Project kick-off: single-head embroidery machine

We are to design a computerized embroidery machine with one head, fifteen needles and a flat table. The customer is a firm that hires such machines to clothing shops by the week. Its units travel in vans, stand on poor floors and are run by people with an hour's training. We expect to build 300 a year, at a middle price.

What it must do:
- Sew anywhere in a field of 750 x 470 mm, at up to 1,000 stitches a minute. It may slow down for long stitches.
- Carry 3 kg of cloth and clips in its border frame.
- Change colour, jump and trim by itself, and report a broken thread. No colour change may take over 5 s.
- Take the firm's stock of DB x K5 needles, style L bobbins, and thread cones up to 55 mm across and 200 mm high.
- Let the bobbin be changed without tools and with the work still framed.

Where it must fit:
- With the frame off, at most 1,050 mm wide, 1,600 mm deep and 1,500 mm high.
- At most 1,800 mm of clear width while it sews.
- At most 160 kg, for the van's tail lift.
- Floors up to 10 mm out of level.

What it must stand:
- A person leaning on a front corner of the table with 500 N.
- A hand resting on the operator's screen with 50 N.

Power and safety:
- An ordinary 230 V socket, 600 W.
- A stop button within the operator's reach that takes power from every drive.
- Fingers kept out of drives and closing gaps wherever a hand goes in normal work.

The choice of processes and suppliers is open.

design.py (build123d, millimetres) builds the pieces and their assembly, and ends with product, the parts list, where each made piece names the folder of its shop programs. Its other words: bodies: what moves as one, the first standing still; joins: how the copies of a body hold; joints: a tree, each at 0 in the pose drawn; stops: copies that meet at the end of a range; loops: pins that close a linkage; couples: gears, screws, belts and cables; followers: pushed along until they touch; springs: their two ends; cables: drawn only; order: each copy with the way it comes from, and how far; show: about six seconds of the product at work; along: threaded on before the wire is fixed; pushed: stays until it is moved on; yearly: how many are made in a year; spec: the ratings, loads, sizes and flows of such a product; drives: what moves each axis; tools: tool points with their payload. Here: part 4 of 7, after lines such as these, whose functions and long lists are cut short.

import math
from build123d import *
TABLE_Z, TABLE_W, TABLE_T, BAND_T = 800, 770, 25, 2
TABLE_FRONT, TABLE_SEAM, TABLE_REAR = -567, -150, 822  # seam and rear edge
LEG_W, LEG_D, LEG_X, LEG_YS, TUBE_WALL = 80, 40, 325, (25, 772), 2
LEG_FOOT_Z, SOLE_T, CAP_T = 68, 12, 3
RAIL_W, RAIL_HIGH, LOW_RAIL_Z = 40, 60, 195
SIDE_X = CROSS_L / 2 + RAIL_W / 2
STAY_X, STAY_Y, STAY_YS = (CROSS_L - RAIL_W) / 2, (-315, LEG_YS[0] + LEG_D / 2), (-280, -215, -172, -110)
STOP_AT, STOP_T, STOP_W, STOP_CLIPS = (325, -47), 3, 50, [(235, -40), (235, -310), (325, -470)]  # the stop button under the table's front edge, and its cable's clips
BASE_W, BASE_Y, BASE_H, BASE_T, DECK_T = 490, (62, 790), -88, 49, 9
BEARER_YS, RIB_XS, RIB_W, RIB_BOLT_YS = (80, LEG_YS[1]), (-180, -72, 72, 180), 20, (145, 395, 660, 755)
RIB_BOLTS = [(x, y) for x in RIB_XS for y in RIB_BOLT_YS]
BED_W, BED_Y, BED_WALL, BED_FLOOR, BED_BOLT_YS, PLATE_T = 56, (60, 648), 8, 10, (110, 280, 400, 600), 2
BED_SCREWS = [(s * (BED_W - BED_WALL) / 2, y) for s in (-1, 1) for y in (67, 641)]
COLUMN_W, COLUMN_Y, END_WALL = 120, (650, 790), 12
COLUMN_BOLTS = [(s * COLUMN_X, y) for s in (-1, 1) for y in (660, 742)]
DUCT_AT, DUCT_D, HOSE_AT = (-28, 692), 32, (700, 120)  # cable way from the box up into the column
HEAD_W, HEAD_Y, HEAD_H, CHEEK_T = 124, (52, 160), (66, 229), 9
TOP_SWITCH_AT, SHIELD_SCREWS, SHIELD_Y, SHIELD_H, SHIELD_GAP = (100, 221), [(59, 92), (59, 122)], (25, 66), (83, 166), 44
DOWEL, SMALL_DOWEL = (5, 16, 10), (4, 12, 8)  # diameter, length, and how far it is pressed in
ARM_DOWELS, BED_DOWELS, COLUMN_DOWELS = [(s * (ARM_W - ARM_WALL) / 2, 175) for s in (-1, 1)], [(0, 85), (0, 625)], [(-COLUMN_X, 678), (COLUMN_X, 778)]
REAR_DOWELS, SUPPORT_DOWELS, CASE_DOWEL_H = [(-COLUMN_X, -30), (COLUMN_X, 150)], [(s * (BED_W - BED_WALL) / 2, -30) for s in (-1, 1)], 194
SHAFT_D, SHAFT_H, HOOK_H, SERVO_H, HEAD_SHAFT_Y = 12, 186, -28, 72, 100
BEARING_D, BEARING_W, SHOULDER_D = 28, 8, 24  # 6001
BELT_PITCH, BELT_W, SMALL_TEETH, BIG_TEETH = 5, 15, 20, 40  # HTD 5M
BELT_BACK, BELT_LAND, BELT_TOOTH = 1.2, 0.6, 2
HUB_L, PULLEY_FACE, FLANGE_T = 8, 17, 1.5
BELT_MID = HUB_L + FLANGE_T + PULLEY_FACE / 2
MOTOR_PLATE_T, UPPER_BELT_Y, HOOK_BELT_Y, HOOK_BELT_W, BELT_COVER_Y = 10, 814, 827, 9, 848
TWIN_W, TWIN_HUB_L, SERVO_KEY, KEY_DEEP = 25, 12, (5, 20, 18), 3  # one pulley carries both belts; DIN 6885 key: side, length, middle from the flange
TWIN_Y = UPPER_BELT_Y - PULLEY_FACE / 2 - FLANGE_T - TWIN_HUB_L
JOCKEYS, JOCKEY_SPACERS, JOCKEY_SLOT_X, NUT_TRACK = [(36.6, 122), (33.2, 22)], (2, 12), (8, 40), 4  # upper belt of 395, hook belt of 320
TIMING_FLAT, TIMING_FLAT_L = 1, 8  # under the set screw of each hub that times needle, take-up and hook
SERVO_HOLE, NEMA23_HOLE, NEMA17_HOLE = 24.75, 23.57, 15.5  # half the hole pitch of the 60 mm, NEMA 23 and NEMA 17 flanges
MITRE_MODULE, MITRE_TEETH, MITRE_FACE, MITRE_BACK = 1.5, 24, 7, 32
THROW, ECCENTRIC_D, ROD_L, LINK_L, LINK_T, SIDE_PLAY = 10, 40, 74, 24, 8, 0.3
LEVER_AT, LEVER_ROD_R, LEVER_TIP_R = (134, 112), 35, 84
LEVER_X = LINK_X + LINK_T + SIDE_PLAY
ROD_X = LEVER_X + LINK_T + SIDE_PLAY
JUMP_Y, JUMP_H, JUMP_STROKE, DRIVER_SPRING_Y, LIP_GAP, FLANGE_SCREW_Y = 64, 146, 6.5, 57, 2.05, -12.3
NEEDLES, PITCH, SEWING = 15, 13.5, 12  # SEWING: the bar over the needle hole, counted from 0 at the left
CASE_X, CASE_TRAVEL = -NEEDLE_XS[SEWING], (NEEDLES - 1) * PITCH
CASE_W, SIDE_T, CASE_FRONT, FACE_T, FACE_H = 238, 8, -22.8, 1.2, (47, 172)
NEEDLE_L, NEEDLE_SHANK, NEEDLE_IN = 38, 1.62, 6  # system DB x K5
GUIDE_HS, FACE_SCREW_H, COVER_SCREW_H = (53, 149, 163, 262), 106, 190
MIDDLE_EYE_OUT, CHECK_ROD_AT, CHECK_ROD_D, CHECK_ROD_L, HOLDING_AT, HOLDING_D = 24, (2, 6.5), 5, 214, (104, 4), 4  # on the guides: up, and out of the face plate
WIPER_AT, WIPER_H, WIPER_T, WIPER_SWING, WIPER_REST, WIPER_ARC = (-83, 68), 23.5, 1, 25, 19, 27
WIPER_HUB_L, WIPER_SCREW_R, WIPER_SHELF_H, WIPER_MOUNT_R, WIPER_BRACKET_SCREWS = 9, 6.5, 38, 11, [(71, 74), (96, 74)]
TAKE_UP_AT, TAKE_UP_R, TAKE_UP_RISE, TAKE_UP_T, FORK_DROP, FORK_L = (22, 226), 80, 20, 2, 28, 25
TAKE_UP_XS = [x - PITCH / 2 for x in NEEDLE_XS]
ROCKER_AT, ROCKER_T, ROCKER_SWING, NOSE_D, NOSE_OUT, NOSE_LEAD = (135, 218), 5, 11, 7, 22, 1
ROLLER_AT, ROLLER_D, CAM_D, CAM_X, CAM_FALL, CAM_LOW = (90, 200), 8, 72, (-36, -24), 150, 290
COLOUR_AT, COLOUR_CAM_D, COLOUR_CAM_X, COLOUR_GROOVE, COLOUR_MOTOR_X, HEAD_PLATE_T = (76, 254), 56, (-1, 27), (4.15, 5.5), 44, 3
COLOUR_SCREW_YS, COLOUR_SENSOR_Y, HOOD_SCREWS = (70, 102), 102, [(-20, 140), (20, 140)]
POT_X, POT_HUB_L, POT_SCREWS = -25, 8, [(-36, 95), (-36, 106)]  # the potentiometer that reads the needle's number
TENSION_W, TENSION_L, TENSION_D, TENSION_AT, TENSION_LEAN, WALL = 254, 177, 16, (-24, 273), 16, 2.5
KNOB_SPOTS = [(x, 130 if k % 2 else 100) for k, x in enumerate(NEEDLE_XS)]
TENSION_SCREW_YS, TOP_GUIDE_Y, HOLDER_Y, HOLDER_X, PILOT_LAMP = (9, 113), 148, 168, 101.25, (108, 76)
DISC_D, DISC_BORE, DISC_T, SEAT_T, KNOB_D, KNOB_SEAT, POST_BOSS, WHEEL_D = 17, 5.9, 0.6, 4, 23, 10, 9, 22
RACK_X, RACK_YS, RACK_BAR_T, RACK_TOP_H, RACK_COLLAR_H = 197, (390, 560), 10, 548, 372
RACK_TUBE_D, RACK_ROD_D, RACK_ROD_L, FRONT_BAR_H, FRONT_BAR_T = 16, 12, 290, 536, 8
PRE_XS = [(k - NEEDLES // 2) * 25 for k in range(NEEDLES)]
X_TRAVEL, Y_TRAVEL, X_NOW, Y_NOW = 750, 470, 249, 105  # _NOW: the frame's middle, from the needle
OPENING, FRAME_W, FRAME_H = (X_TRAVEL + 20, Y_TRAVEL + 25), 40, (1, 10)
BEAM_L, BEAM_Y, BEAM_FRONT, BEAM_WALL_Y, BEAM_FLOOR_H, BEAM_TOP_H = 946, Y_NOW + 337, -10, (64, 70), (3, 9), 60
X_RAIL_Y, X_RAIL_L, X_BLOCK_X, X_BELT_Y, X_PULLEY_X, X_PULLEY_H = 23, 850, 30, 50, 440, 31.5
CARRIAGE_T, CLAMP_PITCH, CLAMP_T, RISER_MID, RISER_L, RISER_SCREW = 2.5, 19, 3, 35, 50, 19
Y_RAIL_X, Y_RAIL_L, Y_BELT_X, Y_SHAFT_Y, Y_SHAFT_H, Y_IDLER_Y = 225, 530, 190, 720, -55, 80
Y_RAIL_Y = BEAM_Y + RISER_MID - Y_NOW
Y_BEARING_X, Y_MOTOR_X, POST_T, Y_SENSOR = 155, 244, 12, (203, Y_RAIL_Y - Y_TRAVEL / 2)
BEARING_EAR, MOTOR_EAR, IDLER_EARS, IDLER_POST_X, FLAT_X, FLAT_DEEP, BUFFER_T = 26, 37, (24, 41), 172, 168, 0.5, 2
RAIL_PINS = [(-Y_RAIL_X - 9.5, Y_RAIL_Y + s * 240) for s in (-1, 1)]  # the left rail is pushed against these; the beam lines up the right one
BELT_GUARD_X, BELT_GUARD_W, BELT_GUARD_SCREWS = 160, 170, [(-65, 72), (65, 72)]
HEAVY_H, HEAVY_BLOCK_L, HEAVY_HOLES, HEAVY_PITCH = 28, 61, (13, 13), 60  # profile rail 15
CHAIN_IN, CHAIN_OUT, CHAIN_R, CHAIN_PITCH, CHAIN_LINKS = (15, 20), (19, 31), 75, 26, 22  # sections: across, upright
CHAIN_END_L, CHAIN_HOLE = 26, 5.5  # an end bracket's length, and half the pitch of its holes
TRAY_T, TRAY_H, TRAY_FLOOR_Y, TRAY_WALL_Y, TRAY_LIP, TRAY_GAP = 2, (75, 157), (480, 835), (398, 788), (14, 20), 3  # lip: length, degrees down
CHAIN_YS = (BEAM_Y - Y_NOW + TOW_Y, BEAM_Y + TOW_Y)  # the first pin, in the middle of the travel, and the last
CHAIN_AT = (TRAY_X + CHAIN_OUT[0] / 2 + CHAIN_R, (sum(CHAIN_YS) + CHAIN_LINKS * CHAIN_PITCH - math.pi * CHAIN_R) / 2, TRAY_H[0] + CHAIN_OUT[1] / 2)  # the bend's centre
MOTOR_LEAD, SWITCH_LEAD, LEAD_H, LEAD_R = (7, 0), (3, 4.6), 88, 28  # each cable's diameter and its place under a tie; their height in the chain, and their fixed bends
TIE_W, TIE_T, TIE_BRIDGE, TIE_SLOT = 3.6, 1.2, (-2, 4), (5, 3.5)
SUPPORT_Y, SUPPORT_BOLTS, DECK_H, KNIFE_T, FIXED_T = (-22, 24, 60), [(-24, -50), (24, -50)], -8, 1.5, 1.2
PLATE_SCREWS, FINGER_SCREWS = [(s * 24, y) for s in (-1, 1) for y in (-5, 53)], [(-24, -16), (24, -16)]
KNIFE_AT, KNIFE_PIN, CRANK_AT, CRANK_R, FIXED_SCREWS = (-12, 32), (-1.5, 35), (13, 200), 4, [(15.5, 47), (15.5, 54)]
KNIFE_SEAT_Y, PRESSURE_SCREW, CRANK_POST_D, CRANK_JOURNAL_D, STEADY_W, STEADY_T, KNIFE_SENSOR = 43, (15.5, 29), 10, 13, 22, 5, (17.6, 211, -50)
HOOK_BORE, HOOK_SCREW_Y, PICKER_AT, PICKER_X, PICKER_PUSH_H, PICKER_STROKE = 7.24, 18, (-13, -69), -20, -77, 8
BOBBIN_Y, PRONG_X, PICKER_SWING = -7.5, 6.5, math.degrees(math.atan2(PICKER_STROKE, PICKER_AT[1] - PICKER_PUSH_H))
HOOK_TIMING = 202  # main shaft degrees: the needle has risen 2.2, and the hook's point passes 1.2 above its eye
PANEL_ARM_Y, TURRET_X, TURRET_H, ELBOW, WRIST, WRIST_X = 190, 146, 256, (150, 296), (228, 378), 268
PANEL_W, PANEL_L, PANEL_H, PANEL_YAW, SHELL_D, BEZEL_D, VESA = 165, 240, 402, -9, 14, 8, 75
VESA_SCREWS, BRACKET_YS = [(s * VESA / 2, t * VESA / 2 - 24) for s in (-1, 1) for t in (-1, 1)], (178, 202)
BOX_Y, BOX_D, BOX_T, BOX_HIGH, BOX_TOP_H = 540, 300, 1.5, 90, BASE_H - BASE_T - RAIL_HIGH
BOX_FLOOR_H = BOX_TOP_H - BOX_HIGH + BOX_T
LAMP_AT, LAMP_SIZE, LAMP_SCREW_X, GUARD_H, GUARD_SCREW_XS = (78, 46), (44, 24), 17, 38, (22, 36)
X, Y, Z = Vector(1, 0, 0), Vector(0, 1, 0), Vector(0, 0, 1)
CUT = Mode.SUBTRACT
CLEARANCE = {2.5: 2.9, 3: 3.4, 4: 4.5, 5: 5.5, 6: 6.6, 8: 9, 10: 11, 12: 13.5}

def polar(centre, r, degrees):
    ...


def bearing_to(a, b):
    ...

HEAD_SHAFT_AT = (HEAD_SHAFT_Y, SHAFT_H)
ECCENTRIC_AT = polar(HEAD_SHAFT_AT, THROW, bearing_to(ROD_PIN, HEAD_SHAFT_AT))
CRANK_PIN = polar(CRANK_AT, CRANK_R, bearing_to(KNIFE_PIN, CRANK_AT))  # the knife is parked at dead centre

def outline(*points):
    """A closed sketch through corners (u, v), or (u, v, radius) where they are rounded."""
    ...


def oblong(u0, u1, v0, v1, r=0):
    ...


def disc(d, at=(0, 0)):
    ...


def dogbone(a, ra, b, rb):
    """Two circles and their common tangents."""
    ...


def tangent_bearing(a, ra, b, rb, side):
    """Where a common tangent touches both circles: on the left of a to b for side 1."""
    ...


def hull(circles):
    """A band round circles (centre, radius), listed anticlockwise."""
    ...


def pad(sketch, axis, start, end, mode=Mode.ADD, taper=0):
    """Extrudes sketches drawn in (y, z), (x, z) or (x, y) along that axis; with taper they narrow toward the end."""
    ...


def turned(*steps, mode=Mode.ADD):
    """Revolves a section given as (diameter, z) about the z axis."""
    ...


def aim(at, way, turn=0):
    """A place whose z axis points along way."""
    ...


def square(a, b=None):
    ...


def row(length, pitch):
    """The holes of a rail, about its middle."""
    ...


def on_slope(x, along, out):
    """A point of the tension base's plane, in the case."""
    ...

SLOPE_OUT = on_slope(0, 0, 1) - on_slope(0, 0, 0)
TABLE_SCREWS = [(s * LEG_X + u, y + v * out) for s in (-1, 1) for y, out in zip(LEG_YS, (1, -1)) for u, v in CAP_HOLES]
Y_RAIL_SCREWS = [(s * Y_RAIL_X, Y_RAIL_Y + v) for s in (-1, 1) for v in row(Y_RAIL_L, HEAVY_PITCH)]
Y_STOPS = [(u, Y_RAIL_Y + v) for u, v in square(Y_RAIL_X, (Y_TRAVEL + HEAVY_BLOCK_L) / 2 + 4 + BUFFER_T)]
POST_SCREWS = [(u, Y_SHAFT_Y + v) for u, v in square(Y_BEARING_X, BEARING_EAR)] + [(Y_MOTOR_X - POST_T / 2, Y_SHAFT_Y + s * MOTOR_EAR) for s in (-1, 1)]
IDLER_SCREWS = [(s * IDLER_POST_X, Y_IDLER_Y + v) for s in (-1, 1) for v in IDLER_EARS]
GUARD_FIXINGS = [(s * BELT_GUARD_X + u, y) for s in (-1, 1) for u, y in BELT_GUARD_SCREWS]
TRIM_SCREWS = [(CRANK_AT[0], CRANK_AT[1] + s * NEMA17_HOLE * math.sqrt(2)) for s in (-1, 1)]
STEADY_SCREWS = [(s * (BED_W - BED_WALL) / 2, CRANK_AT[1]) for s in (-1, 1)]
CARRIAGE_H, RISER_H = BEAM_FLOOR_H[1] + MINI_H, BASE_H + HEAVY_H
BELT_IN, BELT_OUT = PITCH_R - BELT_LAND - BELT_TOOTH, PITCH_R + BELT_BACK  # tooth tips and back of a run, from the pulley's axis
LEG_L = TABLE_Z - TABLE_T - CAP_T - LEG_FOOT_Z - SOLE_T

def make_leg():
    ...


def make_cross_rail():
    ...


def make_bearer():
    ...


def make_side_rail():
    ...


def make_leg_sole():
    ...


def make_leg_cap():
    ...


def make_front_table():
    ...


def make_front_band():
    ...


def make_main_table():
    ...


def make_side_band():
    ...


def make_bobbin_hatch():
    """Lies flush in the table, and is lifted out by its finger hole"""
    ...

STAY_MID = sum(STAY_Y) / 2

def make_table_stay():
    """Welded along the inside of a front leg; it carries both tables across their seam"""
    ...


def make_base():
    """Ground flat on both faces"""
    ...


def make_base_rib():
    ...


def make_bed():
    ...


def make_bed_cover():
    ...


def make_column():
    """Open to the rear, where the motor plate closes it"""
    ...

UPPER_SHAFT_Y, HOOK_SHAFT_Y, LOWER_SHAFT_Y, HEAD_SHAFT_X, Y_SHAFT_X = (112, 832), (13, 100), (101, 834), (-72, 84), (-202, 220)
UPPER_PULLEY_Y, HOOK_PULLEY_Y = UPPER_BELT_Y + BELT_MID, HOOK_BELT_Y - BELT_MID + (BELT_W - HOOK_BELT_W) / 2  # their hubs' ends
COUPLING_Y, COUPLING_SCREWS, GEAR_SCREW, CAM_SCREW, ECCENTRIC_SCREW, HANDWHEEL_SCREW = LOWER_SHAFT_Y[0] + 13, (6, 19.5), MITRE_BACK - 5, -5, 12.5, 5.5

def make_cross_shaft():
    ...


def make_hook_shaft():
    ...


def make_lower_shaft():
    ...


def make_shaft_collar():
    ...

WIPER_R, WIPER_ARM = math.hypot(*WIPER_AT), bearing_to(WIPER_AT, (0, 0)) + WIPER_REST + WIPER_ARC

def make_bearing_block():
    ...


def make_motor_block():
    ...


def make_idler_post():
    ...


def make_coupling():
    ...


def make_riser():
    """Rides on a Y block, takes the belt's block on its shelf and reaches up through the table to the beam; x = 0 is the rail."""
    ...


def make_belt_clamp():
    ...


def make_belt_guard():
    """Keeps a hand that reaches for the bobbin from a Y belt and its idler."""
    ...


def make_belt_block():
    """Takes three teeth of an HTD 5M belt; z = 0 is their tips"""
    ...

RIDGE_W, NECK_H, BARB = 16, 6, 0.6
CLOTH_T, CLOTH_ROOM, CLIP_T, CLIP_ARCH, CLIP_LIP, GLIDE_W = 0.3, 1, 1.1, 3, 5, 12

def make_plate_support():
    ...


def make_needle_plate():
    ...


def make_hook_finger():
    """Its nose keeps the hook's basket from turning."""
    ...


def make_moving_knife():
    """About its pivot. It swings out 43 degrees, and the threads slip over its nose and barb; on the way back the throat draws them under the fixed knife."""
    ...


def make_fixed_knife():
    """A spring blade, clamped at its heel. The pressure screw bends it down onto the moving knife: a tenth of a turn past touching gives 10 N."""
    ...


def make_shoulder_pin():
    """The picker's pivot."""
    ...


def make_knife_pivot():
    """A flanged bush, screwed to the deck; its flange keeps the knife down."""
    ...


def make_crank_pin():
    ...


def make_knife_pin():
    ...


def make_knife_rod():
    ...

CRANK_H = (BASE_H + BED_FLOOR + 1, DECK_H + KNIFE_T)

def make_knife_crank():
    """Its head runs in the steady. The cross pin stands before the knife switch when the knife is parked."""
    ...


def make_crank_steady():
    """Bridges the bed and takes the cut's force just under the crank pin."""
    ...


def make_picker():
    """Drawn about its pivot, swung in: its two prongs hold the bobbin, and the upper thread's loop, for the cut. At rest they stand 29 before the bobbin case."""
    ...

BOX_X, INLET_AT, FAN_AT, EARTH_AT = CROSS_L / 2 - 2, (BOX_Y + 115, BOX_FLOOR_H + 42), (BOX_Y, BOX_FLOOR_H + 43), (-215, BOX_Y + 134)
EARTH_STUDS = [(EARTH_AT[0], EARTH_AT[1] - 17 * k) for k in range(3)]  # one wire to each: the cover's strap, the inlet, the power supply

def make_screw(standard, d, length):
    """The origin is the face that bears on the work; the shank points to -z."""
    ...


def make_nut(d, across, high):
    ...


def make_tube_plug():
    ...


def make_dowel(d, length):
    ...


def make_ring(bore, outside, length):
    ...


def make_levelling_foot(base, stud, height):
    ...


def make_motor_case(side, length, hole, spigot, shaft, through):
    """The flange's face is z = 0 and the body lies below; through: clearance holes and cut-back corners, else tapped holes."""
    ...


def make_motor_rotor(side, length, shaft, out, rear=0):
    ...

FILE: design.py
def make_pulley(teeth, bore, belt_w=BELT_W, hub=HUB_L, key=0):
    """HTD 5M; the hub's end is z = 0, and its set screw points along x."""
    d, face = teeth * BELT_PITCH / math.pi - 2 * BELT_LAND, belt_w + PULLEY_FACE - BELT_W
    rim = [polar((0, 0), d / 2 - deep, (k + at) * 360 / teeth) for k in range(teeth) for at, deep in ((-0.17, 0), (0.17, 0), (0.3, 2.1), (0.7, 2.1))]
    with BuildPart() as p:
        pad(outline(*rim), "z", hub + FLANGE_T, hub + FLANGE_T + face)
        for z in (hub, hub + FLANGE_T + face):
            pad(disc(d + 5.3), "z", z, z + FLANGE_T)
        if hub:
            pad(disc(26), "z", 0, hub)
            pad(disc(4, (0, HUB_L / 2)), "x", 0, 13, CUT)
        pad(disc(bore), "z", 0, 60, CUT)
        if key:
            pad(oblong(-key / 2, key / 2, 0, bore / 2 - KEY_DEEP + key + 0.3), "z", 0, 60, CUT)
    return p.part


def make_idler_axle():
    """The idler's two bearings' inner rings and their spacers."""
    with BuildPart() as p:
        turned((8, 0), (12, 0), (12, 1.9), (11, 1.9), (11, 22.1), (12, 22.1), (12, 23.5), (8, 23.5))
    return p.part


def make_belt(pulleys, width=BELT_W, clamp=0):
    """HTD 5M round pulleys (centre, teeth), listed anticlockwise; the teeth are drawn on the straight runs, one at the clamp."""
    circles = [(at, n * BELT_PITCH / (2 * math.pi) - BELT_LAND) for at, n in pulleys]
    shapes = [hull([(at, r + BELT_LAND + BELT_BACK) for at, r in circles]) - hull(circles)]
    for (a, ra), (b, rb), side in [*[(*pair, -1) for pair in zip(circles, circles[1:])], (circles[0], circles[-1], 1)]:
        out, run = tangent_bearing(a, ra, b, rb, side), math.sqrt(math.dist(a, b) ** 2 - (ra - rb) ** 2)
        shapes += [outline(*[polar(polar(a, ra - deep, out), along + u, out - side * 90) for u, deep in ((-1.7, -0.5), (-0.9, BELT_TOOTH), (0.9, BELT_TOOTH), (1.7, -0.5))])
                   for along in range(15 + clamp % BELT_PITCH, int(run) - 14, BELT_PITCH)]
    with BuildPart() as p:
        pad(shapes, "z", -width / 2, width / 2)
    return p.part


def make_frame_belt(apart, clamp):
    return make_belt([((0, 0), SMALL_TEETH), ((apart, 0), SMALL_TEETH)], clamp=clamp)


def rail_section(high, play=0):
    w, n = 7.5 + play, 6.3 + play
    side = [(w, -play), (w, 0.45 * high), (n, 0.58 * high), (n, 0.68 * high), (w, 0.8 * high), (w, high + play)]
    return outline(*side, *[(-y, z) for y, z in side[::-1]])


def make_profile_rail(length, high, pitch, hole, head, sink):
    with BuildPart() as p:
        pad(rail_section(high), "x", -length / 2, length / 2)
        pad([disc(hole, (x, 0)) for x in row(length, pitch)], "z", 0, high, CUT)
        pad([disc(head, (x, 0)) for x in row(length, pitch)], "z", high - sink, high, CUT)
    return p.part


def make_rail_block(length, width, high, rail, holes, thread):
    with BuildPart() as p:
        pad(oblong(-width / 2, width / 2, 4, high), "x", 7 - length / 2, length / 2 - 7)
        pad(oblong(0.5 - width / 2, width / 2 - 0.5, 4, high - 0.6), "x", -length / 2, length / 2)  # end caps with wipers
        pad(rail_section(rail, 0.05), "x", -length, length, CUT)
        pad([disc(thread, at) for at in square(*holes)], "z", high - thread - 1.5, high, CUT)
    return p.part


def make_mitre_gear():
    """The cones' apex is the origin and the hub lies toward +z; a tooth stands on +x, and the set screw on -x."""
    m, n = MITRE_MODULE, MITRE_TEETH
    r, k = m * n / 2, math.sqrt(0.5)
    toe = 1 - MITRE_FACE * k / r
    flank = [(-1.25, 1.02), (-0.6, 0.9), (0, 0.73), (0.5, 0.55), (1, 0.32)]  # height over the pitch cone and half thickness, in modules
    heel = [Vector(r + k * m * up, side * m * half, r - k * m * up) for side, steps in ((-1, flank), (1, flank[::-1])) for up, half in steps]
    tooth = Solid.make_loft([Wire.make_polygon([q * f for q in heel]) for f in (1, toe)], ruled=True)
    root, hub = (r - 1.2 * m * k, r + 1.2 * m * k), 24
    with BuildPart() as p:
        turned((SHAFT_D, root[1] * toe), (2 * root[0] * toe, root[1] * toe), (2 * root[0], root[1]), (2 * root[0] - 4, root[1] + 2), (hub, root[1] + 2), (hub, MITRE_BACK), (SHAFT_D, MITRE_BACK))
        add([tooth.rotate(Axis.Z, 360 * i / n) for i in range(n)])
        pad(disc(4, (0, GEAR_SCREW)), "x", -hub / 2, 0, CUT)
    return p.part


def make_cam_follower():
    """A track roller on its stud, which is pressed in below z = 0."""
    reach = TAKE_UP_XS[NEEDLES // 2] - ROCKER_T / 2 - CAM_X[1]
    with BuildPart() as p:
        turned((0, -ROCKER_T), (5, -ROCKER_T), (5, 0), (7, 0), (7, reach + 0.5), (ROLLER_D, reach + 0.5), (ROLLER_D, reach + 6.5), (0, reach + 6.5))
    return p.part


def make_solenoid(d, length, nose):
    """Tubular, held by an M8 nose above z = 0."""
    with BuildPart() as p:
        turned((3.1, nose), (8, nose), (8, 0), (d, 0), (d, -length), (3.1, -length), (3.1, 2 - length), (7.2, 2 - length), (7.2, -2), (3.1, -2))
    return p.part


def make_plunger(length, stroke, reach, rear=0):
    with BuildPart() as p:
        turned((0, 2 - length - rear), (3 if rear else 7, 2 - length - rear), *([(3, 2 - length), (7, 2 - length)] if rear else []), (7, -2 - stroke), (3, -2 - stroke), (3, reach, 1), (0, reach))
    return p.part


def make_picker_plunger():
    """Its cross pin lies in the picker's fork."""
    out = SUPPORT_Y[1] - PICKER_AT[0]
    with BuildPart() as p:
        turned((0, -2), (7, -2), (7, PICKER_STROKE - 26), (3, PICKER_STROKE - 26), (3, 2.5 - out), (5, 2.5 - out), (5, -2.5 - out), (0, -2.5 - out))
        pad(disc(3, (0, -out)), "x", -9, 0)
    return p.part


def make_proximity_switch(length):
    with BuildPart() as p:
        turned((0, 0), (6.5, 0), (8, -0.8), (8, -length), (0, -length))
    return p.part


def make_potentiometer():
    """Held by an M10 x 0.75 bush above z = 0."""
    with BuildPart() as p:
        turned((6.1, 8), (10, 8), (10, 0), (25, 0), (25, -32), (0, -32), (0, -20), (12.2, -20), (12.2, -4), (6.1, -4))
    return p.part


def make_rotary_solenoid():
    """Its face is z = 0 and its body lies below."""
    with BuildPart() as p:
        turned((5.1, 0), (34, 0), (34, -22), (0, -22), (0, -20), (12.2, -20), (12.2, -4), (5.1, -4))
        pad([disc(3, (s * WIPER_MOUNT_R, 0)) for s in (-1, 1)], "z", -5, 0, CUT)
    return p.part


def make_spindle(d, out):
    """What turns in the potentiometer and in the rotary solenoid."""
    with BuildPart() as p:
        turned((0, -19.9), (12, -19.9), (12, -4.1), (d, -4.1), (d, out), (0, out))
    return p.part


def make_eyelet():
    with BuildPart() as p:
        turned((2, -TAKE_UP_T, 0.8), (4, -TAKE_UP_T), (4, 0), (5.5, 0), (5.5, 0.8), (2, 0.8, 1))
    return p.part


def make_holding_spring():
    """Stretched between two screws by its side loops; the operator hangs loose thread ends in its coils."""
    x, r = HOLDING_AT[0], HOLDING_D / 2
    with BuildPart() as p:
        pad(disc(HOLDING_D, (0, r)) - disc(HOLDING_D - 1, (0, r)), "x", 4 - x, x - 4)
        for s in (-1, 1):
            pad((disc(4.2, (s * x, 0)) + oblong(*sorted((s * (x - 5), s * x)), -0.4, 0.4)) - disc(2.9, (s * x, 0)), "z", 0, 0.4)
    return p.part


def make_needle():
    with BuildPart() as p:
        turned((0, 0), (NEEDLE_SHANK, 0), (NEEDLE_SHANK, -13), (0.8, -15), (0.8, 3 - NEEDLE_L), (0.1, -NEEDLE_L), (0, -NEEDLE_L))
        pad(oblong(-0.17, 0.17, -34.7, -33.8), "y", -1, 1, CUT)  # the eye
    return p.part


def make_hook():
    """Along z from the needle's line, which it meets at 270 degrees; the point is the end of the gap in the rim."""
    point = 270 + 2 * HOOK_TIMING
    with BuildPart() as p:
        turned((30.8, 0.6), (36, 0.6), (36, 11), (32, 13), (16, 13), (16, 23), (HOOK_BORE, 23), (HOOK_BORE, 10.5), (30.8, 10.5))
        pad(outline((0, 0), *[polar((0, 0), r, point + a) for r, a in ((30, -64), (30, -29), (18.3, -2), (15, 31))]), "z", 0, 7, CUT)
        for axis in "xy":
            pad(disc(3, (0, HOOK_SCREW_Y)), axis, 0, 9, CUT)
    return p.part

def make_hook_basket():
    with BuildPart() as p:
        turned((0, -7), (4, -7), (4, 8), (23.4, 8), (23.4, -8), (30.7, -8), (30.7, 10.4), (0, 10.4))
        pad(disc(3), "y", -16, -9, CUT)  # the needle's way
        pad(oblong(-1.6, 1.6, -16, -13), "z", -8, -4.5, CUT)  # notch for the finger
    return p.part


def make_bobbin_case():
    with BuildPart() as p:  # with its style L bobbin
        turned((4, -9), (19, -9), (22.8, -7), (22.8, 3), (21, 3), (21, 8), (4, 8))
        pad([oblong(x - 2, x + 2, -3, 3, 1) for x in (-PRONG_X, PRONG_X)], "z", -9, BOBBIN_Y, CUT)  # open to the bobbin's flange
        pad(disc(3), "y", -12, -9, CUT)  # the needle's way
    return p.part


def make_cloth():
    """The work, stretched in the frame and gripped behind the clips' barbs."""
    (x, y), t = [side / 2 + BARB for side in OPENING], CLOTH_T
    with BuildPart() as p:
        pad(oblong(-x, x, -y, y), "z", 0.4, NECK_H - 0.1)
        pad(oblong(t - x, x - t, t - y, y - t), "z", 0.4 + t, NECK_H, CUT)
    return p.part


def make_spool(d, high):
    with BuildPart() as p:
        turned((6.4, 0), (d + 6, 0), (d + 6, 4), (d, 8), (d - 3, high - 5), (d - 8, high - 5), (d - 8, high), (6.4, high))
    return p.part


def make_arm_foot():
    """The first of the monitor arm's five parts, drawn about its swivel."""
    with BuildPart() as p:
        turned((8, 0), (42, 0), (42, 6), (20, 6), (20, 14), (24, 14), (24, 18), (0, 18), (0, 14), (8, 14))
    return p.part


def make_arm_turret():
    (x, h) = ELBOW[0] - TURRET_X, ELBOW[1] - TURRET_H
    with BuildPart() as p:
        turned((20.1, 6), (42, 6), (42, 20), (36, 22), (0, 22), (0, 18.1), (24.1, 18.1), (24.1, 14), (20.1, 14))
        pad(dogbone((0, 33), 14, (x, h), 14) - oblong(-30, 30, 0, 20), "y", -9.9, 9.9)
        pad(disc(10, (x, h)), "y", -19, 19)
    return p.part


def make_arm_link():
    length = math.dist(ELBOW, WRIST)
    with BuildPart() as p:
        pad(outline((-12, -12, 10), (8, -24, 10), (length + 6, -20, 12), (length + 20, 2, 8), (length + 6, 20, 6), (-12, 17, 10)), "z", -18, 18)
        pad([oblong(-30, 24, -30, 30), oblong(length - 22, length + 30, -30, 30)], "z", -10, 10, CUT)
        pad([disc(10.1), disc(10.1, (length, 0))], "z", -18, 18, CUT)
        pad(disc(18, (length - 22, 2)), "z", 18, 19)  # cap over the gas spring's eye
        pad(oblong(length / 2 + 4, length / 2 + 14, -32, -20), "z", -10, 10)  # cable clip
    return p.part


def make_arm_knuckle():
    reach = WRIST_X - WRIST[0]
    with BuildPart() as p:
        pad(dogbone((0, 0), 14, (reach - 14, 0), 13), "y", -9.9, 9.9)
        pad(disc(10), "y", -19, 19)
        pad(disc(22, (reach, 0)), "z", -12, 12)
        pad(disc(8, (reach, 0)), "z", -19, 19)
    return p.part


PLATE_OFF = 21  # from the last swivel to the panel's back


def make_arm_plate():
    """VESA 75; in the panel's frame."""
    mid = PANEL_H - WRIST[1]
    with BuildPart() as p:
        pad(oblong(-55, 55, -mid - 57, 57 - mid, 10), "z", -3, 0)
        pad(oblong(-27, 27, -mid - 30, 30 - mid, 10), "z", -3, -8, taper=25)
        for s in (-1, 1):
            pad(dogbone((0, -PLATE_OFF), 10, (0, -14), 10.5) - disc(8.1, (0, -PLATE_OFF)), "y", s * 13.1 - mid, s * 19 - mid)
        pad([disc(CLEARANCE[4], at) for at in VESA_SCREWS], "z", -3, 0, CUT)
    return p.part


def make_display():
    top = SHELL_D + BEZEL_D - WALL
    with BuildPart() as p:
        pad(oblong(-65, 65, -103, 103, 2), "z", top - 7, top)
        pad(oblong(32.5, 45.5, -100.5, -94.5), "z", 0.5, top - 7)  # USB socket
    return p.part


def make_stop_button():
    with BuildPart() as p:
        turned((0, -28), (15, -28), (15, -12), (16, -12), (16, 0), (20, 0), (20, 5), (14, 5), (14, 8), (30, 8), (30, 16, 5), (0, 19))
    return p.part


def make_pilot_lamp():
    with BuildPart() as p:
        turned((0, -WALL - 1), (5.8, -WALL - 1), (5.8, -WALL), (5, -WALL), (5, 4, 2.4), (0, 4))
    return p.part


def make_power_supply():
    with BuildPart() as p:
        pad(oblong(-57.5, 57.5, -107.5, 92), "z", 0, 50)
        pad(oblong(-57.5, 57.5, 92, 107.5), "z", 0, 24)  # screw terminals
        pad([disc(4, at) for at in square(25, 75)], "z", 0, 6, CUT)
    return p.part


def make_motor_driver():
    with BuildPart() as p:
        pad(oblong(-37.5, 37.5, -60, 60), "z", 0, 3)
        pad(oblong(-37.5, 37.5, -51, 51), "z", 3, 34)
        pad(oblong(37.5, 47, -45, 45), "z", 10, 24)  # plug-in terminals
        pad([disc(3.5, (0, s * 56)) for s in (-1, 1)], "z", 0, 3, CUT)
    return p.part


def make_relay():
    with BuildPart() as p:
        pad(oblong(-8, 8, -35, 35, 4), "z", 0, 3)
        pad(oblong(-16, 16, -24, 24), "z", 0, 28)
        pad([disc(3.5, (0, s * 30)) for s in (-1, 1)], "z", 0, 3, CUT)
    return p.part


def make_inlet():
    with BuildPart() as p:
        pad(oblong(-25.75, 25.75, -15.5, 15.5, 2), "z", 0, 3)
        pad(oblong(-23.7, 23.7, -13.7, 13.7, 1.2), "z", -22, 0)
        for s in (-1, 1):
            pad(outline((s * 13.7, -BOX_T), (s * 14.3, -BOX_T), (s * 13.7, -6)), "x", -6, 6)  # snaps
        pad(oblong(-20, -4, -12, 12, 3), "z", -12, 3, CUT)
        pad(oblong(9, 21, -9, 9), "z", 3, 7)  # rocker
    return p.part


def make_fan():
    with BuildPart() as p:
        pad(oblong(-30, 30, -30, 30, 4) - disc(57), "z", 0, 15)
        pad([disc(26)] + [oblong(-29, 29, -1.5, 1.5).rotate(Axis.Z, 60 * k) for k in range(3)], "z", 2, 13)
        pad([disc(3.3, at) for at in square(25)], "z", 0, 15, CUT)
    return p.part


def make_grommet(hole, t):
    """Pushed in from outside: a cone leads its inner lip through the hole."""
    with BuildPart() as p:
        turned((hole - 6, -t - 3), (hole - 1, -t - 3), (hole + 2, -t - 0.5), (hole + 2, -t), (hole, -t), (hole, 0), (hole + 6, 0), (hole + 6, 3), (hole - 6, 3))
    return p.part


def make_cable_clip():
    with BuildPart() as p:
        pad(oblong(-8, 8, -8, 8, 1), "z", 0, 1)
        pad(oblong(-3, 3, 1, 6, 0.5) - disc(3.1, (0, 3)), "x", -4, 4)
    return p.part


def make_drag_chain():
    """About the centre of its bend; the fixed run is at -x. Both end brackets are open toward the inside of the loop"""
    (wide, high), (inner, room), runs = CHAIN_OUT, CHAIN_IN, [CHAIN_AT[1] - y for y in CHAIN_YS]
    section = oblong(-wide / 2, wide / 2, -high / 2, high / 2, 2.5) - oblong(-inner / 2, inner / 2, -room / 2, room / 2)
    path = Wire([Edge.make_line((-CHAIN_R, -runs[0]), (-CHAIN_R, 0)), Edge.make_three_point_arc((-CHAIN_R, 0), (0, CHAIN_R), (CHAIN_R, 0)), Edge.make_line((CHAIN_R, 0), (CHAIN_R, -runs[1]))])
    with BuildPart() as p:
        revolve(Plane.XZ * (Pos(CHAIN_R, 0) * section), Axis.Z, 180)
        for s, run in zip((-1, 1), runs):
            pad(Pos(s * CHAIN_R, 0) * section, "y", -run - CHAIN_END_L, 0)
            pad(oblong(-run - CHAIN_END_L, -run, -room / 2, room / 2), "x", 0, s * CHAIN_R, CUT)
            pad([disc(CLEARANCE[4], (-run - CHAIN_END_L / 2, z)) for z in (-CHAIN_HOLE, CHAIN_HOLE)], "x", s * CHAIN_R, s * (CHAIN_R + wide), CUT)
        with Locations([Plane(path @ ((k + 0.5) / CHAIN_LINKS), x_dir=path % ((k + 0.5) / CHAIN_LINKS), z_dir=Z) for k in range(CHAIN_LINKS)]):
            Box(CHAIN_PITCH / 2, 1.5 * wide, room, mode=CUT)  # windows between the cross bars
        with Locations([path @ (k / CHAIN_LINKS) + Z * s * high / 2 for k in range(CHAIN_LINKS + 1) for s in (-1, 1)]):
            Cylinder(4, 1.6, mode=CUT)  # the links' pins
    return p.part


def make_cable_tie():
    """Drawn tight round both of the beam's cables, which run along x on z = 0, and round the bridge of sheet under them"""
    held = [((edge, 0.5 - TRAY_T), 0.5) for edge in TIE_BRIDGE] + [((place, d / 2), d / 2) for d, place in (SWITCH_LEAD, MOTOR_LEAD)]
    with BuildPart() as p:
        pad(hull([(at, r + TIE_T) for at, r in held]) - hull(held), "x", -TIE_W / 2, TIE_W / 2)
        pad(oblong(-3.1, 3.1, -3.2, 3.2, 1), "z", MOTOR_LEAD[0] + TIE_T / 2, MOTOR_LEAD[0] + 4.6)  # head
    return p.part


def make_ring_terminal():
    with BuildPart() as p:
        pad((disc(8) + oblong(0, 12, -2, 2)) - disc(4.3), "z", 0, 0.8)
        pad(disc(4.6, (0, 2.3)), "x", 9, 18)
    return p.part


# ---------------------------------------------------------------- where the parts of the machine stand
M = Pos(0, 0, TABLE_Z)
CASE = M * Pos(CASE_X, 0, 0)
SLOPE = CASE * aim(on_slope(0, 0, 0), SLOPE_OUT)
BEAM = M * Pos(0, BEAM_Y, 0)
CARRIAGE = BEAM * Pos(X_NOW, 0, 0)
FRAME = M * Pos(X_NOW, Y_NOW, 0)
FRONT_BAR = M * Pos(0, RACK_YS[0] - RACK_ROD_D / 2, FRONT_BAR_H)
PANEL = M * Pos(*polar((WRIST_X, PANEL_ARM_Y), PLATE_OFF, PANEL_YAW), PANEL_H) * Rot(0, 0, PANEL_YAW) * aim((0, 0, 0), X)
ARM_LINK = M * aim((ELBOW[0], PANEL_ARM_Y, ELBOW[1]), -Y, bearing_to(ELBOW, WRIST))
STOP = M * aim((STOP_AT[0], TABLE_FRONT, STOP_AT[1]), -Y)
SERVO = M * aim((0, COLUMN_Y[1], SERVO_H), Y)
X_MOTOR = BEAM * aim((X_PULLEY_X, BEAM_WALL_Y[1], X_PULLEY_H), -Y)
Y_MOTOR = M * aim((Y_MOTOR_X, Y_SHAFT_Y, Y_SHAFT_H), -X)
COLOUR_MOTOR = M * aim((COLOUR_MOTOR_X, *COLOUR_AT), -X)
TRIM_MOTOR = M * aim((*CRANK_AT, BASE_H), Z, 45)
JUMP_SOLENOID = M * aim((-HEAD_W / 2, JUMP_Y, JUMP_H), X)
PICKER_SOLENOID = M * aim((PICKER_X + 8, SUPPORT_Y[1], PICKER_PUSH_H), Y)
HOOK = M * aim((0, 0, HOOK_H), Y)
HALF_TOOTH = 180 / MITRE_TEETH
UPPER_PULLEY = M * aim((0, UPPER_PULLEY_Y, SHAFT_H), -Y, 90 - HALF_TOOTH)
HOOK_PULLEY = M * aim((0, HOOK_PULLEY_Y, HOOK_H), Y, 180)
TWIN_PULLEY = M * aim((0, TWIN_Y, SERVO_H), Y)
JOCKEY_AXLES = [M * aim((x, COLUMN_Y[1] + MOTOR_PLATE_T + t, h), Y) for (x, h), t in zip(JOCKEYS, JOCKEY_SPACERS)]
CRANK = M * Pos(*CRANK_AT, CRANK_H[0]) * Rot(0, 0, bearing_to(CRANK_AT, CRANK_PIN))
POT = M * aim((POT_X, *COLOUR_AT), X)
WIPER, WIPER_SOLENOID = M * Pos(*WIPER_AT, WIPER_H) * Rot(0, 0, WIPER_ARM), M * aim((*WIPER_AT, WIPER_SHELF_H), -Z, 90)
X_PULLEY = BEAM * aim((X_PULLEY_X, X_BELT_Y + BELT_MID, X_PULLEY_H), -Y, 90)
X_IDLER = BEAM * aim((-X_PULLEY_X, BEAM_WALL_Y[0], X_PULLEY_H), -Y)
Y_PULLEYS = [M * aim((s * (Y_BELT_X - BELT_MID), Y_SHAFT_Y, Y_SHAFT_H), X * s, s * 90) for s in (-1, 1)]
Y_IDLERS = [M * aim((s * (IDLER_POST_X + POST_T / 2), Y_IDLER_Y, Y_SHAFT_H), X * s) for s in (-1, 1)]
COUPLINGS = [M * aim((0, COUPLING_Y, HOOK_H), -Y, 90), M * aim((Y_MOTOR_X - 37, Y_SHAFT_Y, Y_SHAFT_H), X, 90)]
COLLARS = [M * aim((0, SUPPORT_Y[2], HOOK_H), Y, -90), M * aim((0, COLUMN_Y[0], HOOK_H), -Y, 90), M * aim((0, COLUMN_Y[1], SHAFT_H), -Y, 90), M * aim((-HEAD_W / 2, *HEAD_SHAFT_AT), -X, -90)]
UPPER_GEAR, HEAD_GEAR = M * aim((0, *HEAD_SHAFT_AT), Y, 90 + HALF_TOOTH), M * aim((0, *HEAD_SHAFT_AT), X, -90)
ECCENTRIC = M * aim((ROD_X - SIDE_PLAY, *HEAD_SHAFT_AT), X, bearing_to(HEAD_SHAFT_AT, ECCENTRIC_AT))
TAKE_UP_CAM = M * aim((CAM_X[0], *HEAD_SHAFT_AT), X)
COLOUR_CAM = M * aim((COLOUR_CAM_X[0], *COLOUR_AT), X, 180)
ROCKER_X = -PITCH / 2 - ROCKER_T / 2
BUSH_L, COLLAR_L = 12, 7
PIVOT_BUSHES = [(LEVER_X + (LINK_T - BUSH_L) / 2, LEVER_AT), (ROCKER_X + (ROCKER_T - BUSH_L) / 2, ROCKER_AT)]
PIVOT_COLLARS = [M * aim((x + u, *at), X, 180 if at == LEVER_AT else 90) for x, at in PIVOT_BUSHES for u in (-COLLAR_L - 0.1, BUSH_L + 0.1)]
LEGS = [(s * LEG_X, y) for y in LEG_YS for s in (-1, 1)]
RACK_POSTS = [(s * RACK_X, y) for y in RACK_YS for s in (-1, 1)]
FRAME_SIDES = [FRAME * Rot(0, 0, turn) * Pos(0, OPENING[turn % 180 == 0] / 2, 0) for turn in (0, 180, 90, 270)]
FRAME_CORNERS = [FRAME * Rot(0, 0, turn) * Pos(OPENING[turn % 180 > 0] / 2, OPENING[turn % 180 == 0] / 2, 0) for turn in (0, 90, 180, 270)]
RISERS = [M * Pos(s * Y_RAIL_X, BEAM_Y + RISER_MID, 0) * Rot(0, 0, 90 - s * 90) for s in (-1, 1)]
POSTS = [SLOPE * Pos(x, y, 0) for x, y in KNOB_SPOTS] + [FRONT_BAR * aim((x, -FRONT_BAR_T, 2), -Y) for x in PRE_XS]
TENSIONERS = [at * Pos(0, 0, SEAT_T) for at in POSTS]  # where the thread is pinched
GUIDES = [CASE * aim((0, CASE_FRONT - FACE_T * (h < FACE_H[1]), h), -Y) for h in GUIDE_HS] + [SLOPE * Pos(0, TOP_GUIDE_Y, 0)]
LOWER_GUIDE, CHECK_RAIL, MIDDLE_GUIDE = GUIDES[:3]
EARTHS = [*[M * Pos(*at, BOX_FLOOR_H) for at in EARTH_STUDS], M * aim((*EARTH_AT, BOX_TOP_H - 1), -Z)]  # studs in the tray and in the cover
TOP_RAIL_H, LAMP_H = BASE_H - BASE_T - RAIL_HIGH / 2, GUARD_H - 3


def each(piece, places):
    return [place * piece for place in places]


def facing(frame, way, spots):
    return [frame * aim(at, way) for at in spots]


def both_sides(frame, x, spots):
    """Facing outward at -x and +x."""
    return [frame * aim((s * x, *at), X * s) for s in (-1, 1) for at in spots]


def grub(frame, at, way, length):
    """A set screw whose tip bears at that point."""
    return frame * aim(Vector(at) + way * length, way)


def pointing(x, a, b):
    """A link in the plane x, from a toward b."""
    return M * aim((x, *a), X, bearing_to(a, b))


if __name__ == "__main__":
    assembly = Compound(children=[
        *each(make_leg(), [Pos(x, y, LEG_FOOT_Z + SOLE_T + LEG_L / 2) for x, y in LEGS]),  # Leg
        *each(make_cross_rail(), [aim((0, y, LOW_RAIL_Z), X) for y in LEG_YS]),  # Cross rail
        *each(make_side_rail(), [aim((s * SIDE_X, sum(LEG_YS) / 2, z), -Y) for z in (LOW_RAIL_Z, TABLE_Z + TOP_RAIL_H) for s in (-1, 1)]),  # Side rail
        *each(make_bearer(), facing(M, X, [(0, y, TOP_RAIL_H) for y in BEARER_YS])),  # Bearer
        *each(make_leg_sole(), [Pos(x, y, LEG_FOOT_Z) for x, y in LEGS]),  # Leg sole
        *each(make_leg_cap(), [M * Pos(x, y, -TABLE_T - CAP_T) * Rot(0, 0, 180 * (y == LEG_YS[1])) for x, y in LEGS]),  # Leg cap
        *each(make_nut(12, 18, 10.8), [aim((x, y, LEG_FOOT_Z), -Z) for x, y in LEGS]),  # Foot nut
        *each(make_levelling_foot(60, 12, 94), [Pos(x, y, 0) for x, y in LEGS]),  # Levelling foot
        *each(make_base_rib(), [M * Pos(x, 0, 0) for x in RIB_XS]),  # Base rib
        *each(make_screw("ISO4762", 8, 16), facing(M, -Z, [(x, y, BASE_H - BASE_T - TUBE_WALL) for x in RIB_XS for y in BEARER_YS])),  # Base bolt
        M * make_base(),  # Base-1
        *each(make_screw("ISO4762", 8, 20), facing(M, Z, [(x, y, BASE_H) for x, y in RIB_BOLTS])),  # Rib bolt
        *each(make_dowel(*DOWEL[:2]), [M * Pos(x, y, BASE_H - DOWEL[2]) for x, y in BED_DOWELS + COLUMN_DOWELS]),  # Base dowel
        *each(make_dowel(*SMALL_DOWEL[:2]), [M * Pos(x, y, BASE_H - DECK_T) for x, y in RAIL_PINS]),  # Rail pin
        *each(make_ring(DUCT_D - 3, DUCT_D, 85), [M * Pos(*DUCT_AT, BASE_H - DECK_T - 3)]),  # Conduit
        M * make_bed(),  # Bed-1
        TRIM_MOTOR * make_motor_case(42.3, 40, NEMA17_HOLE, 21.9, 5, 0),  # Trimmer motor-1
        TRIM_MOTOR * make_motor_rotor(42.3, 40, 5, 24),  # Trimmer motor rotor-1
        *each(make_screw("ISO4762", 3, 14), facing(M, Z, [(x, y, BASE_H + BED_FLOOR) for x, y in TRIM_SCREWS])),  # Trimmer motor screw
        CRANK * make_knife_crank(),  # Knife crank-1
        *each(make_dowel(5, 20), facing(CRANK, X, [(-CRANK_POST_D / 2, 0, KNIFE_SENSOR[2] - CRANK_H[0])])),  # Crank flag
        *each(make_crank_steady(), [M * Pos(0, 0, DECK_H - STEADY_T)]),  # Crank steady
        *each(make_screw("ISO7380", 3, 10), facing(M, Z, [(x, y, DECK_H) for x, y in STEADY_SCREWS])),  # Steady screw
        *each(make_proximity_switch(30), facing(M, -X, [KNIFE_SENSOR])),  # Knife switch
        *each(make_dowel(*SMALL_DOWEL[:2]), facing(M, -Y, [(x, BED_Y[0] + SMALL_DOWEL[2], h) for x, h in SUPPORT_DOWELS])),  # Support dowel
        *each(make_screw("ISO4026", 3, 3), [grub(CRANK, (0, 2.5, 7), Y, 3)]),  # Crank screw
        M * make_plate_support(),  # Plate support-1
        *each(make_ring(17.7, BEARING_D, BEARING_W), facing(M, Y, [(0, SUPPORT_Y[2] - BEARING_W, HOOK_H)])),  # Hook bearing outer
        *each(make_ring(SHAFT_D, 17.1, BEARING_W), facing(M, Y, [(0, SUPPORT_Y[2] - BEARING_W, HOOK_H)])),  # Hook bearing inner
        *each(make_screw("ISO4762", 4, 45), facing(M, -Y, [(x, SUPPORT_Y[1], h) for x, h in SUPPORT_BOLTS])),  # Support bolt
        *each(make_screw("ISO4762", 8, 20), facing(M, -Z, [(0, y, BASE_H - DECK_T) for y in BED_BOLT_YS])),  # Bed bolt
        M * make_column(),  # Column-1
        *each(make_dowel(*DOWEL[:2]), facing(M, Y, [(x, COLUMN_Y[1] - DOWEL[2], h) for x, h in REAR_DOWELS])),  # Column dowel
        *each(make_ring(17.7, BEARING_D, BEARING_W), facing(M, Y, [(0, COLUMN_Y[0], HOOK_H)])),  # Column bearing outer
        *each(make_ring(SHAFT_D, 17.1, BEARING_W), facing(M, Y, [(0, COLUMN_Y[0], HOOK_H)])),  # Column bearing inner
        *each(make_grommet(18, END_WALL), facing(M, X, [(COLUMN_W / 2, *HOSE_AT)])),  # Column bush
        *each(make_screw("ISO4762", 8, 20), facing(M, -Z, [(x, y, BASE_H - DECK_T) for x, y in COLUMN_BOLTS])),  # Column bolt
        *each(make_hook_shaft(), [M * aim((0, HOOK_SHAFT_Y[0], HOOK_H), Y, 180)]),  # Hook shaft
        *each(make_shaft_collar(), COLLARS),  # Shaft collar
        *each(make_coupling(), COUPLINGS),  # Coupling
        *each(make_lower_shaft(), [M * aim((0, LOWER_SHAFT_Y[0], HOOK_H), Y, 180)]),  # Lower shaft
        *each(make_screw("ISO4026", 4, 5), [grub(at, (SHAFT_D / 2, 0, 5), X, 5) for at in COLLARS]),  # Collar screw
        *each(make_screw("ISO4026", 4, 6), [grub(at, (r - flat, 0, z), X, 6) for at, flats in zip(COUPLINGS, ((TIMING_FLAT, TIMING_FLAT), (FLAT_DEEP, 0))) for r, flat, z in zip((SHAFT_D / 2, 4), flats, COUPLING_SCREWS)]),  # Coupling screw
        HOOK * make_hook(),  # Rotary hook-1
        HOOK * make_bobbin_case(),  # Bobbin case-1
        HOOK * make_hook_basket(),  # Hook basket-1
        *each(make_screw("ISO4026", 3, 4), [grub(HOOK, way * (HOOK_BORE / 2 - 0.01) + Z * HOOK_SCREW_Y, way, 4) for way in (X, Y)]),  # Hook screw
        M * make_hook_finger(),  # Hook finger-1
        *each(make_screw("ISO7380", 3, 8), facing(M, -Z, [(x, y, -14) for x, y in FINGER_SCREWS])),  # Finger screw
        PICKER_SOLENOID * make_solenoid(15, 28, 8),  # Picker solenoid-1
        PICKER_SOLENOID * make_picker_plunger(),  # Picker plunger-1
        *each(make_picker(), [M * Pos(0, *PICKER_AT) * Rot(PICKER_SWING, 0, 0)]),  # Picker
        *each(make_shoulder_pin(), [M * aim((PICKER_X - 0.15, *PICKER_AT), X)]),  # Shoulder pin
        *each(make_moving_knife(), [M * Pos(*KNIFE_AT, DECK_H)]),  # Moving knife
        *each(make_knife_rod(), [M * Pos(*KNIFE_PIN, DECK_H + KNIFE_T + 0.1) * Rot(0, 0, bearing_to(KNIFE_PIN, CRANK_PIN))]),  # Knife rod
        *each(make_knife_pin(), [M * Pos(*KNIFE_PIN, DECK_H + KNIFE_T)]),  # Knife pin
        *each(make_knife_pivot(), [M * Pos(*KNIFE_AT, DECK_H)]),  # Knife pivot
        *each(make_crank_pin(), [M * Pos(*CRANK_PIN, CRANK_H[1])]),  # Crank pin
        *each(make_fixed_knife(), [M * Pos(0, 0, DECK_H + KNIFE_T)]),  # Fixed knife
        *each(make_screw("ISO7380", 3, 6), facing(M, Z, [(x, y, DECK_H + KNIFE_T + FIXED_T) for x, y in FIXED_SCREWS])),  # Knife screw
        *each(make_screw("ISO7380", 3, 8), facing(M, Z, [(*PRESSURE_SCREW, DECK_H + KNIFE_T + FIXED_T)])),  # Pressure screw
        *each(make_screw("ISO7380", 3, 8), facing(M, Z, [(*KNIFE_AT, DECK_H + 2 * KNIFE_T)])),  # Knife pivot screw
        M * make_needle_plate(),  # Needle plate-1
        M * make_bed_cover(),  # Bed cover-1
        *each(make_screw("ISO10642", 3, 6), facing(M, Z, [(x, y, 0) for x, y in PLATE_SCREWS + BED_SCREWS])),  # Plate screw
        *each(make_profile_rail(Y_RAIL_L, 15, HEAVY_PITCH, 4.5, 7.5, 5.3), [M * Pos(s * Y_RAIL_X, Y_RAIL_Y, BASE_H) * Rot(0, 0, 90) for s in (-1, 1)]),  # Y rail
        *each(make_rail_block(HEAVY_BLOCK_L, 34, HEAVY_H, 15, HEAVY_HOLES, 4), [at * Pos(0, 0, BASE_H) * Rot(0, 0, 90) for at in RISERS]),  # Y block
        *each(make_screw("ISO4762", 4, 18), facing(M, Z, [(x, y, BASE_H + 9.7) for x, y in Y_RAIL_SCREWS])),  # Y rail screw
        *each(make_dowel(8, 32), [M * Pos(x, y, BASE_H - DECK_T) for x, y in Y_STOPS]),  # Y stop
        *each(make_ring(7.9, 8 + 2 * BUFFER_T, 22), [M * Pos(x, y, BASE_H) for x, y in Y_STOPS]),  # Y buffer
        *each(make_proximity_switch(42), [M * Pos(*Y_SENSOR, RISER_H - 1.5)]),  # Y switch
        *each(make_nut(8, 13, 4), facing(M, -Z, [(*Y_SENSOR, BASE_H - DECK_T)]) + facing(BEAM, Y, [(-X_TRAVEL / 2, BEAM_WALL_Y[1], CARRIAGE_H)]) + facing(M, -X, [(COLOUR_MOTOR_X - 8, COLOUR_SENSOR_Y, COLOUR_AT[1])]) + facing(M, X, [(HEAD_W / 2, *TOP_SWITCH_AT), (BED_W / 2, *KNIFE_SENSOR[1:])])),  # Switch nut
        *each(make_bearing_block(), [M * Pos(s * Y_BEARING_X, Y_SHAFT_Y, Y_SHAFT_H) * Rot(0, 0, 90 - s * 90) for s in (-1, 1)]),  # Bearing block
        *each(make_ring(17.7, BEARING_D, BEARING_W), both_sides(M, Y_BEARING_X + POST_T / 2 - BEARING_W, [(Y_SHAFT_Y, Y_SHAFT_H)])),  # Cross bearing outer
        *each(make_ring(SHAFT_D, 17.1, BEARING_W), both_sides(M, Y_BEARING_X + POST_T / 2 - BEARING_W, [(Y_SHAFT_Y, Y_SHAFT_H)])),  # Cross bearing inner
        *each(make_idler_post(), [M * Pos(s * IDLER_POST_X, Y_IDLER_Y, Y_SHAFT_H) for s in (-1, 1)]),  # Idler post
        *each(make_cross_shaft(), facing(M, X, [(Y_SHAFT_X[0], Y_SHAFT_Y, Y_SHAFT_H)])),  # Cross shaft
        *each(make_pulley(SMALL_TEETH, SHAFT_D), Y_PULLEYS),  # Y pulley
        *each(make_screw("ISO4026", 4, 6), [grub(at, (SHAFT_D / 2 - FLAT_DEEP, 0, HUB_L / 2), X, 6) for at in Y_PULLEYS]),  # Y pulley screw
        *each(make_motor_block(), [M * Pos(Y_MOTOR_X - POST_T / 2, Y_SHAFT_Y, Y_SHAFT_H)]),  # Motor block
        Y_MOTOR * make_motor_case(56.4, 112, NEMA23_HOLE, 38.05, 8, 5.1),  # Y motor-1
        Y_MOTOR * make_motor_rotor(56.4, 112, 8, 21),  # Y motor rotor-1
        *each(make_screw("ISO4762", 4, 14), facing(Y_MOTOR, -Z, [(*at, -5) for at in square(NEMA23_HOLE)])),  # Y motor screw
        *each(make_ring(5.3, 15, 2), facing(M, Z, [(x, y, BASE_H + 10) for x, y in IDLER_SCREWS])),  # Post washer
        *each(make_screw("ISO4762", 5, 20), facing(M, Z, [(x, y, BASE_H + 10) for x, y in POST_SCREWS] + [(x, y, BASE_H + 12) for x, y in IDLER_SCREWS])),  # Post screw
        *each(make_pulley(SMALL_TEETH, 11.1, hub=0), [at * Pos(0, 0, 2) for at in Y_IDLERS]),  # Idler
        *each(make_idler_axle(), Y_IDLERS),  # Idler axle
        *each(make_screw("ISO4762", 8, 35), [at * Pos(0, 0, 23.5) for at in Y_IDLERS]),  # Idler screw
        *each(make_riser(), RISERS),  # Riser
        *each(make_screw("ISO4762", 4, 12), [at * Pos(u, v, RISER_H + 8) for at in RISERS for u, v in square(*HEAVY_HOLES)]),  # Riser screw

        *each(make_belt_block(), [CARRIAGE * Pos(0, X_BELT_Y, X_PULLEY_H - BELT_IN)] + [at * aim((Y_BELT_X - Y_RAIL_X, 0, Y_SHAFT_H + BELT_IN), -Z, 90) for at in RISERS]),  # Belt block
        *each(make_frame_belt(Y_SHAFT_Y - Y_IDLER_Y, BEAM_Y + RISER_MID - Y_IDLER_Y), facing(M, X, [(s * Y_BELT_X, Y_IDLER_Y, Y_SHAFT_H) for s in (-1, 1)])),  # Y belt
        *each(make_belt_clamp(), [at * Pos(Y_BELT_X - Y_RAIL_X, 0, Y_SHAFT_H + BELT_OUT) for at in RISERS]),  # Belt clamp
        *each(make_screw("ISO4762", 3, 20), [at * Pos(Y_BELT_X - Y_RAIL_X + s * CLAMP_PITCH / 2, 0, Y_SHAFT_H + BELT_OUT + CLAMP_T) for at in RISERS for s in (-1, 1)]),  # Belt clamp screw
        *each(make_belt_guard(), [M * Pos(s * BELT_GUARD_X, 0, 0) for s in (-1, 1)]),  # Belt guard
        *each(make_screw("ISO7380", 4, 8), facing(M, Z, [(x, y, BASE_H + 1.5) for x, y in GUARD_FIXINGS])),  # Belt guard screw
        M * make_main_table(),  # Main table-1
        M * make_bobbin_hatch(),  # Bobbin hatch-1
        *each(make_side_band(), [M * Pos(s * (TABLE_W - BAND_T) / 2, 0, 0) for s in (-1, 1)]),  # Side band
        *each(make_screw("TAPPING", 4.8, 19), facing(M, -Z, [(x, y, -TABLE_T - CAP_T) for x, y in TABLE_SCREWS])),  # Table screw
        M * make_front_table(),  # Front table-1
        M * make_front_band(),  # Front band-1
        *each(make_table_stay(), facing(M, -Y, [(s * STAY_X, STAY_MID, -TABLE_T - RAIL_HIGH / 2) for s in (-1, 1)])),  # Table stay
        *each(make_tube_plug(), facing(M, -Y, [(s * STAY_X, STAY_Y[0], -TABLE_T - RAIL_HIGH / 2) for s in (-1, 1)])),  # Stay plug
